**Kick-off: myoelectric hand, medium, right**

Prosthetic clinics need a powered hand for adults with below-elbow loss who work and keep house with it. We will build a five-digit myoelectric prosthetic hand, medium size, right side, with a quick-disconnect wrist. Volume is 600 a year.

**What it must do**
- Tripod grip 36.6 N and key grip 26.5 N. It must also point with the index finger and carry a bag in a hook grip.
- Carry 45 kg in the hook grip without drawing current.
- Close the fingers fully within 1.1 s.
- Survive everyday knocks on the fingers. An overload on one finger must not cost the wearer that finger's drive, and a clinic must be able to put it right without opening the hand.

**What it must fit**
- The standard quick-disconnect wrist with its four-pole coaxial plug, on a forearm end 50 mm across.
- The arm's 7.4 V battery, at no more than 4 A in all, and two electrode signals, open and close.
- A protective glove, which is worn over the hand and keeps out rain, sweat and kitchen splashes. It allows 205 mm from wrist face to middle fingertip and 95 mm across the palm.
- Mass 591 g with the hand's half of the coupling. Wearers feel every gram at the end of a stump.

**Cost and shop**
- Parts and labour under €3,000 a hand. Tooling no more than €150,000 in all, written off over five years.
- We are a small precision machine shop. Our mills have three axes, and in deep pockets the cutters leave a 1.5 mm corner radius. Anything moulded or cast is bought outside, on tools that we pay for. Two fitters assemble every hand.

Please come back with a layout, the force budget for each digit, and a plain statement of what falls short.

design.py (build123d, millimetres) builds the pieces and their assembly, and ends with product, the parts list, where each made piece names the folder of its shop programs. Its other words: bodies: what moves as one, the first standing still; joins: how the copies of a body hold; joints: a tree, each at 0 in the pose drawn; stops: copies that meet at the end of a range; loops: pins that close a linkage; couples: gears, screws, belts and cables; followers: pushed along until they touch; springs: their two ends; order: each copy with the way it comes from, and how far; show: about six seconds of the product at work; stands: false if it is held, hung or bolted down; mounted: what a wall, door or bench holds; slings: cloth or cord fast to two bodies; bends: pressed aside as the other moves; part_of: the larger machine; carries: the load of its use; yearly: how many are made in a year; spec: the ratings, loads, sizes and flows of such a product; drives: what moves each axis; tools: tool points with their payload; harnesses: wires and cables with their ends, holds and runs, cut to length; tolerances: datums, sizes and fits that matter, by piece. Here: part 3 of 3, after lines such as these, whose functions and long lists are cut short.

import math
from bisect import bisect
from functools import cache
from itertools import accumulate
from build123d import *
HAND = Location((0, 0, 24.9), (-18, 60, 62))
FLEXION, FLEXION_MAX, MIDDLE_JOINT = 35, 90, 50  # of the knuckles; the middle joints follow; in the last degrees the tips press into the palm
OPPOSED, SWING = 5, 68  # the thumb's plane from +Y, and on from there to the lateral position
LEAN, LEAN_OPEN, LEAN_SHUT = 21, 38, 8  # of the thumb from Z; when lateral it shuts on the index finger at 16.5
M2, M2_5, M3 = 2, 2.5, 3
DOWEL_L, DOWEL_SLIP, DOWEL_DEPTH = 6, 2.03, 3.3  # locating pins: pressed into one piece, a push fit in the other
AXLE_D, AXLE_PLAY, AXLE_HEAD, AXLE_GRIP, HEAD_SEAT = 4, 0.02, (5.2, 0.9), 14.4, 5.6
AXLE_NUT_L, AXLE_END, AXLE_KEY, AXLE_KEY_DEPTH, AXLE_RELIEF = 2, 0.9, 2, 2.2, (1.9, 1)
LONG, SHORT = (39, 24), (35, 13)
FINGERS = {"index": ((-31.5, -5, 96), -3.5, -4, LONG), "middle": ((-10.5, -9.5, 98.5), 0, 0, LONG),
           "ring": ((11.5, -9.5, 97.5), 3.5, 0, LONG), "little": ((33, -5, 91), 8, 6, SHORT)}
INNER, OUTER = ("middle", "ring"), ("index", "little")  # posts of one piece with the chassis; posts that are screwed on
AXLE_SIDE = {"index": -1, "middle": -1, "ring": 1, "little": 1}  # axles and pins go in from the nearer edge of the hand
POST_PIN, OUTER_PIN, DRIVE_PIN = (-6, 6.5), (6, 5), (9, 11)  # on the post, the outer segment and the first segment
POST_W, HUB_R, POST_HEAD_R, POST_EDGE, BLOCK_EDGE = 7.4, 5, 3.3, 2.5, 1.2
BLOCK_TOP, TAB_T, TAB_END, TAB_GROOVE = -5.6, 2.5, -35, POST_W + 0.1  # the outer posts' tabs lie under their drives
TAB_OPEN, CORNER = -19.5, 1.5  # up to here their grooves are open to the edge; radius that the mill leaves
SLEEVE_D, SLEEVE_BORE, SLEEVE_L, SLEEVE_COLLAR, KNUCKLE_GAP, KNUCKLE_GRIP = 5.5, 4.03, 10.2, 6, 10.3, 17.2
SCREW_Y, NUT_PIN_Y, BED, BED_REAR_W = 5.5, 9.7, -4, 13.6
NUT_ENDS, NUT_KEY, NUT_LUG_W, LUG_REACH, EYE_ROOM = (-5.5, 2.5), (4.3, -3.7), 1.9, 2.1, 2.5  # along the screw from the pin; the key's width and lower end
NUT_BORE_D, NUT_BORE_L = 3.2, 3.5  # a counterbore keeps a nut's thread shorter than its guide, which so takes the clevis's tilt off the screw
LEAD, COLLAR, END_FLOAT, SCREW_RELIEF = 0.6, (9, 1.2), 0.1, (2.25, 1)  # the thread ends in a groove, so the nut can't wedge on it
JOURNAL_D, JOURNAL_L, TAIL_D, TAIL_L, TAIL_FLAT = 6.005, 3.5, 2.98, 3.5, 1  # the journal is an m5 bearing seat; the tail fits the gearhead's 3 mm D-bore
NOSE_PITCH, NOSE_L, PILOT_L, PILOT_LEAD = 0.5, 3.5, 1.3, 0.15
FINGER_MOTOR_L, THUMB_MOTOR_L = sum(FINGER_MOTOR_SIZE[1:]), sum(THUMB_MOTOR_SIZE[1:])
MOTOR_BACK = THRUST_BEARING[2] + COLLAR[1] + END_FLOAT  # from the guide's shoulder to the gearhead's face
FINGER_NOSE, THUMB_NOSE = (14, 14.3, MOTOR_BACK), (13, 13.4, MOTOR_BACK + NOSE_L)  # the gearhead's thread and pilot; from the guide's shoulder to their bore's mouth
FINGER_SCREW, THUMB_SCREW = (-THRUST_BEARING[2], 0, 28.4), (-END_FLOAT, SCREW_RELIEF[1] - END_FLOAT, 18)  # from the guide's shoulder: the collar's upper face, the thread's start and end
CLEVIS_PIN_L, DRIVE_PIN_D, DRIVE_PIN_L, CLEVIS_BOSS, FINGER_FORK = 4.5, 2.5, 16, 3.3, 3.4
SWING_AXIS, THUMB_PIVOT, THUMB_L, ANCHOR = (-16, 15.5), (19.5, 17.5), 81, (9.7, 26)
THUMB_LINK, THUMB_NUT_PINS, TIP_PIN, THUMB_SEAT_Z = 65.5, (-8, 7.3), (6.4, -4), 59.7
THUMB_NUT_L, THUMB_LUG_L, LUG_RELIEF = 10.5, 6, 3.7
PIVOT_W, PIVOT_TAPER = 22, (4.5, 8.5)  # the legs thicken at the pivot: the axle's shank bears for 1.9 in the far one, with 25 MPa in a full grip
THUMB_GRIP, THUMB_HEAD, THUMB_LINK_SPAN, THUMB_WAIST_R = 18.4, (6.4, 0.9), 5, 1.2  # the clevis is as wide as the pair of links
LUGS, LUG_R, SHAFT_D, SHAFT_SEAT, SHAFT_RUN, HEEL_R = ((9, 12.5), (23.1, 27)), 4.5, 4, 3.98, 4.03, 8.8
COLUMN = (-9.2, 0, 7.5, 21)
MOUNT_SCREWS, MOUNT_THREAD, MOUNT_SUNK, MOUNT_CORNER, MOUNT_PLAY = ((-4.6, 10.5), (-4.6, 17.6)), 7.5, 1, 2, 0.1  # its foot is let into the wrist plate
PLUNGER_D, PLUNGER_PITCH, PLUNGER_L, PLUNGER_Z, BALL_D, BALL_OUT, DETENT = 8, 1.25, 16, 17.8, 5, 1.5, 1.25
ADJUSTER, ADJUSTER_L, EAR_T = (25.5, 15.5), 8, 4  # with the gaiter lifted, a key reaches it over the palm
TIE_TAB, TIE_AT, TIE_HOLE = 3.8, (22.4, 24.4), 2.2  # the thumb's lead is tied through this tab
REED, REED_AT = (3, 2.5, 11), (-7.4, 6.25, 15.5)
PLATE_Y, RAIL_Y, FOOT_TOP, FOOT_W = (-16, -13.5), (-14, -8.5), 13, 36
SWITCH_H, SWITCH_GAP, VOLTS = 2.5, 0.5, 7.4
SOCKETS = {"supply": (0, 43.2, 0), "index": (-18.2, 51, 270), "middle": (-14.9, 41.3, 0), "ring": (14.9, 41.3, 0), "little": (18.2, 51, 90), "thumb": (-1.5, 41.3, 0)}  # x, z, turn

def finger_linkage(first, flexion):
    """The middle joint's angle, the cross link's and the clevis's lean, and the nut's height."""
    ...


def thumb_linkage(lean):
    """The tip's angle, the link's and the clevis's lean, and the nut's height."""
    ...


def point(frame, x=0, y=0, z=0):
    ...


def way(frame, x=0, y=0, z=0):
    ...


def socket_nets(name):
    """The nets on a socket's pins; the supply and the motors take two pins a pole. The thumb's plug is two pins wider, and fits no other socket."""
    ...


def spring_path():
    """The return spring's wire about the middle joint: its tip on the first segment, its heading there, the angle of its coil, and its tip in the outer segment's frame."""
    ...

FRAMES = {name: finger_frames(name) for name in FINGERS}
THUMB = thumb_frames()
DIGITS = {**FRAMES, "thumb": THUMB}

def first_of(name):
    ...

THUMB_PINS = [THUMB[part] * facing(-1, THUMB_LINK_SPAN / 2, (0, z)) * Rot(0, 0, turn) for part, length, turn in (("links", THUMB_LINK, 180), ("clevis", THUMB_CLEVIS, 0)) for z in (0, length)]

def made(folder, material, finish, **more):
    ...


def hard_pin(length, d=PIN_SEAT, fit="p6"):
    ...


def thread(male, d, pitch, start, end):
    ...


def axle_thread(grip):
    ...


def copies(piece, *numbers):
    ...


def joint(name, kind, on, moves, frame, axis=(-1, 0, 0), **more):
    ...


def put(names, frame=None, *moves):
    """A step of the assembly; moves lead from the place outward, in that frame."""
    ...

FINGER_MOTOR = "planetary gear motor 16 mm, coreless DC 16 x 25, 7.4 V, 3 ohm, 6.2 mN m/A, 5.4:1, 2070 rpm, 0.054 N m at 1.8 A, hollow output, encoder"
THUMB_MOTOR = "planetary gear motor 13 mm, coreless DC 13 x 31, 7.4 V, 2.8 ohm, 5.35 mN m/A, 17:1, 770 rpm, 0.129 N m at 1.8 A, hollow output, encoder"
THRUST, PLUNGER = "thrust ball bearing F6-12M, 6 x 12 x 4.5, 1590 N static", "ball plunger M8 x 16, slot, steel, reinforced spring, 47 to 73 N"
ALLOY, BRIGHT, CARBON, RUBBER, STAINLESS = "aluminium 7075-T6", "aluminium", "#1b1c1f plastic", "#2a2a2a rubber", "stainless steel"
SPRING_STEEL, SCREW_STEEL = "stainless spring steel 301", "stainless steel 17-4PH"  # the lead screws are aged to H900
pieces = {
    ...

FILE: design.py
    "Thumb lead screw": made("thumb_screw", SCREW_STEEL, STAINLESS, threads=[thread(True, M3, LEAD, *THUMB_SCREW[1:])]),
    "Finger nut": made("finger_nut", "phosphor bronze", "bronze", threads=[thread(False, M3, LEAD, NUT_ENDS[0] + NUT_BORE_L, NUT_ENDS[1])]),
    "Thumb nut": made("thumb_nut", "phosphor bronze", "bronze", threads=[thread(False, M3, LEAD, NUT_BORE_L - THUMB_NUT_L / 2, THUMB_NUT_L / 2)]),
    "Finger clevis": made("finger_clevis", "brass C360", "brass"), "Thumb clevis": made("thumb_clevis", "brass C360", "brass"), "Bush": made("bush", "phosphor bronze", "bronze"),
    "Axle": made("axle", "stainless steel 303", STAINLESS, threads=axle_thread(AXLE_GRIP)),
    "Pivot axle": made("pivot_axle", "stainless steel 303", STAINLESS, threads=axle_thread(PIVOT_W)),
    "Knuckle axle": made("knuckle_axle", "stainless steel 303", STAINLESS, threads=axle_thread(KNUCKLE_GRIP)),
    "Axle nut": made("axle_nut", "stainless steel 303", STAINLESS, threads=[thread(False, M2_5, 0.45, -AXLE_NUT_L, AXLE_HEAD[1])]),
    "Thumb axle": made("thumb_axle", "brass C360", "brass", threads=axle_thread(THUMB_GRIP)),
    "Thumb axle nut": made("thumb_axle_nut", "brass C360", "brass", threads=[thread(False, M2_5, 0.45, -AXLE_NUT_L, THUMB_HEAD[1])]),
    "Knuckle bush": made("knuckle_bush", "phosphor bronze", "bronze"), "Return spring": made("return_spring", SPRING_STEEL, STAINLESS),
    "Link pin": made("link_pin", "stainless steel 304", STAINLESS, set=True), "Thumb pin": made("thumb_pin", "stainless steel 420", STAINLESS),
    "Thumb shear pin": made("thumb_shear_pin", "brass C360", "brass"),
    "Main board": made("main_board", "FR4", "green plastic"),
    "Wrist coupling": {"bought": "prosthetic quick-disconnect wrist, hand side, with 4-pole coaxial socket, 7.4 V 5 A", "material": "stainless steel", "finish": STAINLESS, "grams": 62},
    "Finger motor": {"bought": FINGER_MOTOR, "material": "steel", "finish": "nickel", "grams": 28, "threads": [thread(True, FINGER_NOSE[0], NOSE_PITCH, PILOT_L - 0.1, NOSE_L)]},
    "Finger motor shaft": {"bought": FINGER_MOTOR, "material": "steel", "finish": "steel", "grams": 0.4},
    "Thumb motor": {"bought": THUMB_MOTOR, "material": "steel", "finish": "nickel", "grams": 26, "threads": [thread(True, THUMB_NOSE[0], NOSE_PITCH, PILOT_L - NOSE_L, 0)]},
    "Thumb motor shaft": {"bought": THUMB_MOTOR, "material": "steel", "finish": "steel", "grams": 0.4},
    "Thrust bearing outer": {"bought": THRUST, "material": "hardened steel", "finish": "steel", "grams": 1.4},
    "Thrust bearing inner": {"bought": THRUST, "material": "hardened steel", "finish": "steel", "grams": 0.8},
    "Ball plunger body": {"bought": PLUNGER, "material": "mild steel", "finish": "blackened steel", "grams": 3.8, "threads": [thread(True, PLUNGER_D, PLUNGER_PITCH, -PLUNGER_L, 0)]},
    "Ball plunger ball": {"bought": PLUNGER, "material": "hardened steel", "finish": "hardened steel", "grams": 0.5},
    "Reed sensor": {"bought": "reed sensor 11 x 3 x 2.5, normally open, 30 V 0.1 A, with leads", "material": "plastic", "finish": "black plastic", "grams": 0.3},
    "Magnet": {"bought": "MAGNET 2x3"}, "Swing shaft": {"bought": "ISO2338 4x18"}, "Adjusting screw": {"bought": "ISO4026 M3x8"}, "Clevis screw": {"bought": "ISO4026 M2x2"},
    "Drive pin": hard_pin(DRIVE_PIN_L, DRIVE_PIN_D, "h6"), "Clevis pin": hard_pin(CLEVIS_PIN_L, fit="h6"), "Thumb clip": {"bought": "DIN6799 1.5"},
    "Post dowel": hard_pin(DOWEL_L), "Foot dowel": hard_pin(DOWEL_L),
    "Wrist screw": {"bought": "ISO10642 M3x10"}, "Coupling screw": {"bought": "ISO4762 M3x8"}, "Housing screw": {"bought": "ISO10642 M2.5x6"}, "Post screw": {"bought": "ISO10642 M2.5x8"},
    "Board screw": {"bought": "ISO7045 M2x3"}, "Palm screw": {"bought": "ISO7045 M2x20", "finish": "blackened steel"}, "Thumb shell screw": {"bought": "ISO7045 M2x3"},
    "Cover insert": {"bought": "INSERT M2x3"}, "Segment screw": {"bought": "TAPPING 1.6x6"},
}
bodies, joints, loops, couples, springs, drives, tools = {"palm": ["Chassis-1"]}, [], [], [], [], [], []
joins = [["Button-1", "Back cover-1", "glue"], ["Palm pad-1", "Palm shell-1", "glue"], ["Gaiter-1", "Palm shell-1", "snap"],
         ["Reed sensor-1", "Thumb mount-1", "glue"], ["Swing shaft-1", "Thumb mount-1", "press"], ["Magnet-1", "Thumb bracket-1", "glue"], ["Detent disc-1", "Thumb bracket-1", "glue"],
         *([insert, "Back cover-1", "press"] for insert in copies("Cover insert", 1, 2, 3)), *([pin, "Wrist plate-1", "press"] for pin in copies("Foot dowel", 1, 2))]
sleeve_steps, finger_steps = [], {}
PIN_NAMES = ["Thumb shear pin-1", *copies("Thumb pin", 1, 2, 3)]  # in the order of THUMB_PINS


def pinned(n):
    """The steps for one of the thumb's pins and its clip."""
    return [put(PIN_NAMES[n - 1], THUMB_PINS[n - 1], (0, 0, 20)), put(f"Thumb clip-{n}", THUMB_PINS[n - 1], (0, 6, 0))]


def linear_drive(name, k, on, kind, nut_range):
    """Bodies, joints and steps of one gearmotor with its screw, nut and clevis."""
    f, n, finger = DIGITS[name], k if kind == "Finger" else 1, kind == "Finger"
    motor, shaft, screw, nut, link = (f"{kind} {piece}-{n}" for piece in ("motor", "motor shaft", "lead screw", "nut", "clevis"))
    rings, pin = [f"Thrust bearing inner-{k}", f"Thrust bearing outer-{k}"], [put(f"Clevis pin-{k}", f["screw"], (15, 0, 0))] if finger else pinned(3)
    bodies.update({f"{name} screw": [screw, shaft, rings[0]], f"{name} nut": [nut], f"{name} clevis": [link]})
    joints.extend([joint(f"{name} screw", "hinge", on, f"{name} screw", f["screw"], (0, 0, 1)), joint(f"{name} nut", "slide", on, f"{name} nut", f["nut"], (0, 0, 1), range=nut_range),
                   joint(f"{name} clevis", "hinge", f"{name} nut", f"{name} clevis", f["clevis"])])
    couples.append({"follows": f"{name} screw", "drive": f"{name} nut", "ratio": -360 / LEAD, "between": [screw, nut]})
    joins.append([rings[0], screw, "press"])
    return [{"group": f"{name} spindle", "steps": [put(screw), put(rings, f["screw"], (0, 0, 35 if finger else -15))]},
            {"group": f"{name} slider", "steps": [put(nut), put(link, f["screw"], (0, 15, 0)), *pin]}], [
        put(f"@{name} spindle", f["screw"], (0, 0, -40)), put([motor, shaft], f["screw"], (0, 0, -NOSE_L - (TAIL_L if finger else CORNER) - 0.2), (0, 20, 0)), put(f"@{name} slider", f["screw"], (0, 0, 30))]

for k, (name, f) in enumerate(FRAMES.items(), 1):
    short, n = ("Short ", 1) if FINGERS[name][3] == SHORT else ("", k)
    first, left, right = (f"{short}{piece}-{n}".capitalize() for piece in ("first segment", "outer left", "outer right"))
    side, root = AXLE_SIDE[name], f["root"]
    links, pins = copies(f"{short}cross link".capitalize(), 2 * n - 1, 2 * n), copies("Link pin", 2 * k - 1, 2 * k)
    coil, axles, nuts = f"Return spring-{k}", [f"Knuckle axle-{k}", f"Axle-{k}"], copies("Axle nut", k, k + 5)
    m = (INNER if name in INNER else OUTER).index(name) + 1
    carrier, screws = ("Chassis-1", "Housing screw") if name in INNER else (f"Knuckle post-{m}", "Post screw")
    now, opened, shut = (finger_linkage(first_of(name), angle) for angle in (FLEXION, 0, FLEXION_MAX))
    bodies.update({f"{name} first": [first, *axles, *nuts, coil], f"{name} links": links + pins,
                   f"{name} outer": [left, right, f"Segment screw-{k}", f"Finger pad-{k}", f"Bush-{k}"]})
    joints += [joint(name, "hinge", "palm", f"{name} first", root, range=[-FLEXION, FLEXION_MAX - FLEXION]),
               joint(f"{name} middle joint", "hinge", f"{name} first", f"{name} outer", f["outer"]), joint(f"{name} links", "hinge", "palm", f"{name} links", f["links"])]
    spindle, steps = linear_drive(name, k, "palm", "Finger", [shut[3] - now[3], opened[3] - now[3]])
    bodies[f"{name} clevis"] += [f"Clevis pin-{k}", f"Drive pin-{k}", f"Clevis screw-{k}"]
    loops += [{"between": [f"{name} links", f"{name} outer"], "at": point(f["outer"], 0, *OUTER_PIN), "axis": way(root, 1)},
              {"between": [f"{name} clevis", f"{name} first"], "at": point(f["first"], 0, *DRIVE_PIN), "axis": way(root, 1)}]
    joins += [*([nut, first, "press"] for nut in nuts), [f"Knuckle bush-{k}", carrier, "press"], *([pin, link, "stake"] for pin in pins for link in links),
              *([f"Bush-{k}", half, "press"] for half in (left, right)), *([f"Finger pad-{k}", half, "glue"] for half in (left, right))]
    heel, _, _, toe = spring_path()
    springs.append({"copy": coil, "from": [f"{name} first", point(f["first"] * Pos(0, 0, first_of(name)), *heel)], "to": [f"{name} outer", point(f["outer"], *toe)]})
    drives.append({"joint": name, "by": [f"Finger motor-{k}", f"Finger motor shaft-{k}"], "rated": 1.1, "peak": 2.4, "speed": 93})
    tools.append({"on": f"Finger pad-{k}", "at": point(f["outer"], 0, 11.5, FINGERS[name][3][1] + 14), "payload_kg": 1.8})
    sleeve = put(f"Knuckle bush-{k}", root, (15 * side, 0, 0))
    finger = [
        {"group": f"{name} outer", "steps": [put(left), put(f"Bush-{k}", root, (15, 0, 0)), put(coil, root, (15, 0, 0)), put(right, root, (15, 0, 0)),
                                             put(f"Segment screw-{k}", root, (15, 0, 0)), put(f"Finger pad-{k}", f["outer"], (0, 15, 0))]},
        {"group": f"{name} linkage", "steps": [put(links[side < 0]), put(pins, root, (15 * side, 0, 0)), put(f"@{name} outer", root, (15 * side, 0, 0))]},
        put(f"@{name} linkage", root, (-9.2 * side, 0, 0), (0, 0, 40)), put(links[side > 0], root, (3 * side, 0, 0), (0, -50, 0)),
        {"group": f"{name} first", "steps": [put(first), put(nuts, root, (-10 * side, 0, 0))]},
        put(f"@{name} first", root, (0, -50, 0)), put(axles, root, (25 * side, 0, 0))]
    if name in INNER:
        sleeve_steps.append(sleeve)
    else:
        joins.append([f"Post dowel-{m}", carrier, "press"])
        finger = [{"group": name, "steps": [put(carrier), put(f"Post dowel-{m}", root, (0, 0, -10)), sleeve, *finger]}, put(f"@{name}", root, (0, 0, 32), (30 * side, 0, 0))]
    finger_steps[name] = [*finger, *spindle, {"group": f"{name} drive", "steps": [put(f"Drive housing-{k}"), *steps]}, put(f"@{name} drive", root, (0, 30, 0)),
                          put(copies(screws, 2 * m - 1, 2 * m), root, (0, -20, 0)), put(f"Drive pin-{k}", root, (25 * side, 0, 0)), put(f"Clevis screw-{k}", f["clevis"], (0, 10, 0))]

now, opened, shut = (thumb_linkage(angle) for angle in (LEAN, LEAN_OPEN, LEAN_SHUT))
bodies.update({"thumb bracket": ["Thumb bracket-1", "Magnet-1", "Detent disc-1"], "detent": ["Ball plunger ball-1"],
               "thumb first": ["Thumb frame-1", "Thumb motor-1", "Thrust bearing outer-5", "Pivot axle-1", "Axle nut-5", "Thumb shell left-1", "Thumb shell right-1", "Thumb strip-1", *copies("Thumb shell screw", 1, 2, 3, 4)],
               "thumb outer": ["Thumb tip-1", "Thumb pad-1", "Thumb axle-1", "Thumb axle nut-1"], "thumb links": [*copies("Thumb link", 1, 2), *PIN_NAMES[:2], *copies("Thumb clip", 1, 2)]})
joints += [joint("thumb swing", "hinge", "palm", "thumb bracket", THUMB["bracket"] * Pos(0, 0, THUMB_PIVOT[1]), (0, 0, 1), range=[0, SWING], after={"index": -FLEXION},
                 holds_by=["Ball plunger ball-1", "Detent disc-1"]),
           joint("detent", "slide", "palm", "detent", HAND * Pos(COLUMN[0], SWING_AXIS[1], PLUNGER_Z), (1, 0, 0), range=[0, BALL_OUT]),
           joint("thumb", "hinge", "thumb bracket", "thumb first", THUMB["first"], (1, 0, 0), range=[LEAN - LEAN_OPEN, LEAN - LEAN_SHUT]),
           joint("thumb outer joint", "hinge", "thumb first", "thumb outer", THUMB["outer"], (1, 0, 0)), joint("thumb links", "hinge", "thumb bracket", "thumb links", THUMB["links"])]
spindle, steps = linear_drive("thumb", 5, "thumb first", "Thumb", [opened[3] - now[3], shut[3] - now[3]])
bodies["thumb clevis"] += PIN_NAMES[2:] + copies("Thumb clip", 3, 4)
loops += [{"between": ["thumb links", "thumb nut"], "at": point(THUMB["links"], 0, 0, THUMB_LINK), "axis": way(THUMB["first"], 1)},
          {"between": ["thumb clevis", "thumb outer"], "at": point(THUMB["outer"], 0, *TIP_PIN), "axis": way(THUMB["first"], 1)}]
joins += [*([f"Thumb clip-{n}", PIN_NAMES[n - 1], "snap"] for n in (1, 2, 3, 4)),
          ["Axle nut-5", "Thumb frame-1", "press"], ["Thumb axle nut-1", "Thumb tip-1", "press"], ["Thumb pad-1", "Thumb tip-1", "glue"],
          *(["Thumb strip-1", f"Thumb shell {half}-1", "glue"] for half in ("left", "right"))]
drives.append({"joint": "thumb", "by": ["Thumb motor-1", "Thumb motor shaft-1"], "rated": 1.9, "peak": 5.9, "speed": 35})
tools.append({"on": "Thumb pad-1", "at": point(THUMB["outer"], 0, -7.5, 22), "payload_kg": 2.7})
root = THUMB["first"]
mount_steps = [
    put("Thumb bracket-1"), put("Magnet-1", THUMB["bracket"], (0, 0, 10)), put("Detent disc-1", THUMB["bracket"], (0, -20, 0)), put("Thumb mount-1", THUMB["bracket"], (25, 0, 0)),
    put("Swing shaft-1", HAND, (0, 0, -25)), put(["Ball plunger body-1", "Ball plunger ball-1"], HAND, (20, 0, 0)), put("Adjusting screw-1", HAND, (20, 0, 0))]
thumb_steps = [  # the bracket stands out of the palm shell, so the thumb goes on and comes off from outside
    *spindle,
    {"group": "thumb tip", "steps": [put("Thumb tip-1"), put("Thumb pad-1", THUMB["outer"], (0, -15, 5)), put("Thumb axle nut-1", root, (10, 0, 0))]},
    {"group": "thumb", "steps": [
        put("Thumb frame-1"), put("Axle nut-5", root, (10, 0, 0)), *steps, put("@thumb tip", root, (0, 0, 30)), put("Thumb axle-1", root, (-25, 0, 0)), *pinned(4),
        put("Thumb link-1", root, (-20, 0, 0)), put("Thumb link-2", root, (20, 0, 0)), *pinned(2),
        put("Thumb shell left-1", root, (-20, 0, 0)), put("Thumb shell right-1", root, (20, 0, 0)),
        put(copies("Thumb shell screw", 1, 2), root, (-10, 0, 0)), put(copies("Thumb shell screw", 3, 4), root, (10, 0, 0)), put("Thumb strip-1", root, (0, -10, 0))]},
    put("@thumb", THUMB["bracket"], (0, 40, 0)), put("Pivot axle-1", root, (-25, 0, 0)), *pinned(1), put("Reed sensor-1", HAND, (0, -1, -1), (0, -30, 0))]
order = [put("Chassis-1"), *sleeve_steps, *(step for name in INNER + OUTER for step in finger_steps[name]),
         {"group": "wrist", "steps": [put("Wrist plate-1"), put(copies("Foot dowel", 1, 2), HAND, (0, 0, 10))]}, put("@wrist", HAND, (0, 0, -20)),
         {"group": "mount", "steps": mount_steps}, put("@mount", HAND, (0, 0, MOUNT_SUNK + 0.5), (0, 40, 0)), put(copies("Wrist screw", *range(1, 7)), HAND, (0, 0, -20)),
         put("Wrist coupling-1", HAND, (0, 0, -20)), put(copies("Coupling screw", 1, 2, 3), HAND, (0, 0, -30)),
         {"group": "palm", "steps": [put("Palm shell-1"), put("Palm pad-1", HAND, (0, 30, 0))]}, put("@palm", HAND, (0, 18, 0), (-2, 0, 0), (0, 32, 0)), *thumb_steps,
         put("Main board-1", HAND, (0, -20, 0)), put(copies("Board screw", 1, 2), HAND, (0, -15, 0)),
         {"group": "back", "steps": [put("Back cover-1"), put(copies("Cover insert", 1, 2, 3), HAND, (0, 15, 0)), put("Button-1", HAND, (0, -15, 0))]},
         put("@back", HAND, (0, -40, 0)), put(copies("Palm screw", 1, 2), HAND, (0, 32, 0), (30, 10, 0)), put("Palm screw-3", HAND, (0, 45, 0)),
         {"put": ["Gaiter-1"], "in_place": "opened"}]

# Electrics. 7.4 V, 4 A comes from the arm's battery through the wrist coupling with the two electrode signals (harness Supply, J1, fuse F1);
# U1 makes 3.3 V, 60 mA of it for controller, radio and encoders. Each motor has an H-bridge that limits and senses its current: index and middle on U3,
# ring and little on U5, thumb on U4 (1.8 A, two pins a pole, J2 to J6). The encoders share their motor's harness, and the reed sensor
# for the lateral position the thumb's. The controller keeps the sum under 4 A by tightening two digits at a time, while the screws hold the others.
# The button on the back puts the bridges to sleep; the arm's switch cuts the supply. The beeper is heard through the palm's notches for the drives.
def on_hand(*spots):
    return [point(HAND, *p) for p in spots]


def chassis_tie(*at):
    return {"tie": "Chassis-1", "at": point(HAND, *at), "along": way(HAND, z=1)}


def motor_harness(name, motor, length, runs, holds, ends=None):
    rear, nets = DIGITS[name]["screw"] * Pos(0, 0, -MOTOR_BACK - length), socket_nets(name)
    terminals, colours = list(dict.fromkeys(nets)), ("red", "black", "orange", "grey", "yellow", "green", "white")
    far = [f"motor.{terminals.index(net) + 1}" for net in nets[:8]] + ["sensor.1", "sensor.2"]
    # A motor's pole has two wires; their current is that of running, as a stall is cut off within half a second
    wires = [[net, f"board.{k}", end, f"AWG30 flex {colours[terminals.index(net)]}", 0.4 if "_M" in net else 0.01] for k, (net, end) in enumerate(zip(nets, far), 1)]
    ends = {"board": {"board": "Main board-1", "ref": f"J{list(SOCKETS).index(name) + 1}", "keyed": "by its width" if ends else "by a numbered label; once tied, it reaches no other socket"},
            "motor": {"on": motor, "by": "lead", "at": point(rear), "out": way(rear, z=-1), "row": way(rear, 1), "pitch": 0.9}, **(ends or {})}
    return {"name": name.capitalize(), "after": "Reed sensor-1" if "sensor" in ends else "Board screw-2", "ends": ends, "holds": holds, "runs": runs, "wires": wires}


# Each finger's lead: its length and way to the tie on the chassis's rail, that tie, and its length and way on to the board
LEADS = {"index": ((25, (-26, -4, 18), (-24.5, -11.5, 18.5)), (-23.7, -14.8, 23.5), (34, (-27.5, -16.5, 43), (-27.5, -17.5, 49))),
         "middle": ((23, (-11, -7, 20), (-13, -12, 19)), (-16.1, -14.8, 24.5), (13,)),
         "ring": ((26, (7.5, -6.5, 19), (12.5, -12, 17)), (16.1, -14.8, 24.5), (13,)),
         "little": ((27, (22, -3, 15), (23.5, -10, 18)), (24.2, -14.8, 27), (31, (27.5, -16.5, 43), (27.5, -17.5, 49)))}
harnesses = [
    motor_harness("thumb", "Thumb motor-1", THUMB_MOTOR_L,
                  [["motor", 15, point(THUMB["first"], 2.5, -4, 7.5), "frame", 44, *on_hand((-7, 31, 41), (-2, 31, 35), (-5, 29, 29)), "mount", 61, *on_hand((-4, 9, 29), (-1.5, 4, 24), (3, -2, 19), (3, -10, 21), (-1, -14, 28)), "board"],
                   ["sensor", 48, *on_hand((-6.5, 4, 11), (-5.5, 1.5, 15), (-5, -6, 19), (-3, -14.5, 27)), "board"]],
                  {"frame": {"tie": "Thumb frame-1", "at": point(THUMB["first"], 6.8, -4.6, 12), "along": way(THUMB["first"], z=1)},
                   "mount": {"tie": "Thumb mount-1", "at": point(HAND, COLUMN[0] + EAR_T / 2, TIE_AT[0], LUGS[1][1] + 1.3), "along": way(HAND, y=-1)}},
                  {"sensor": {"on": "Reed sensor-1", "by": "lead", "at": point(HAND * Pos(REED_AT)), "out": way(HAND, z=-1), "row": way(HAND, 1), "pitch": 0.9}}),
    *(motor_harness(name, f"Finger motor-{k}", FINGER_MOTOR_L, [["motor", near[0], *on_hand(*near[1:]), "rail", far[0], *on_hand(*far[1:]), "board"]], {"rail": chassis_tie(*tie)})
      for k, (name, (near, tie, far)) in enumerate(LEADS.items(), 1)),
    {"name": "Supply", "after": "Board screw-2",
     "ends": {"board": {"board": "Main board-1", "ref": "J1", "fitted_in_place": True},
              "wrist": {"on": "Wrist coupling-1", "by": "lead", "at": point(HAND, z=2), "out": way(HAND, z=1), "row": way(HAND, 1), "pitch": 1.2}},
     "holds": {"foot": {"by": "glue", "on": "Chassis-1", "at": point(HAND, 0, -10, FOOT_TOP + 1.8), "along": way(HAND, y=-1)}},
     "runs": [["wrist", 22, *on_hand((0, -1, 13)), "foot", 29, *on_hand((0, -18, 20), (0, -20, 29)), "board"]],
     "wires": [[net, f"board.{k}", f"wrist.{pin}", f"AWG26 flex {colour}", amps] for k, net in enumerate(socket_nets("supply"), 1)
               for pin, colour, amps in [{"VBAT": (1, "red", 1.5), "OPEN": (2, "white", 0.01), "CLOSE": (3, "blue", 0.01), "GND": (4, "black", 1.5)}[net]]]}]

OPEN = {**dict.fromkeys(FINGERS, -FLEXION), "thumb": LEAN - LEAN_OPEN}
product = {
    "name": "Myoelectric prosthetic hand, medium, right", "yearly": 600, "part_of": "arm prosthesis", "stands": False, "mounted": ["Wrist coupling-1"],
    "pieces": pieces, "bodies": bodies, "joins": joins, "joints": joints, "loops": loops, "couples": couples, "springs": springs, "drives": drives, "tools": tools,
    "followers": [{"joint": "detent", "between": ["Ball plunger ball-1", "Detent disc-1"], "toward": -1}],
    "stops": [{"joint": "thumb swing", "at": 0, "between": ["Thumb bracket-1", "Adjusting screw-1"]}, {"joint": "thumb swing", "at": SWING, "between": ["Thumb bracket-1", "Thumb mount-1"]}],
    "slings": [["Gaiter-1", "palm", "thumb first"]],
    "bends": [["Gaiter-1", copy] for copy in ("Thumb bracket-1", "Thumb link-1", "Thumb link-2", "Thumb shear pin-1", "Thumb clip-1")],
    "order": order, "harnesses": harnesses,
    # An outer post's tab lies close in its groove, so its width is held
    "tolerances": {"Knuckle post": {"datums": [[POST_W / 2, BED - TAB_T / 2, TAB_OPEN]], "features": [{"at": [-POST_W / 2, BED - TAB_T / 2, TAB_OPEN], "place": 0.03}]}},
    "carries": [{"on": [*copies("First segment", 1, 2, 3), "Short first segment-1"], "newtons": 441, "way": way(HAND, z=1)}],  # 45 kg in the hook grip
    "show": [{"move": OPEN, "seconds": 0.8},
             {"move": {"index": 0, "middle": 0, "ring": 45, "little": 45, "thumb": 0}, "seconds": 1},  # tripod grip
             {"move": OPEN, "seconds": 0.9}, {"move": {"thumb swing": SWING}, "seconds": 0.7},
             {"move": {"middle": 45, "ring": 45, "little": 45}, "seconds": 0.9},  # point
             {"move": {"index": 10, "thumb": 4.5}, "seconds": 0.7},  # key grip
             {"move": OPEN, "seconds": 0.9}, {"move": {"thumb swing": 0}, "seconds": 0.6}],
    "spec": {"grams": 591, "volts": VOLTS,  # tripod grip 36.6 N, key grip 26.5 N
             "loads": [*({"on": tool["on"], "newtons": 18.3, "at": tool["at"], "way": way(FRAMES[name]["outer"], y=-1)} for name, tool in zip(("index", "middle"), tools)),
                       {"on": "Thumb pad-1", "newtons": 36.6, "at": tools[-1]["at"], "way": way(THUMB["outer"], y=1)}]},
}
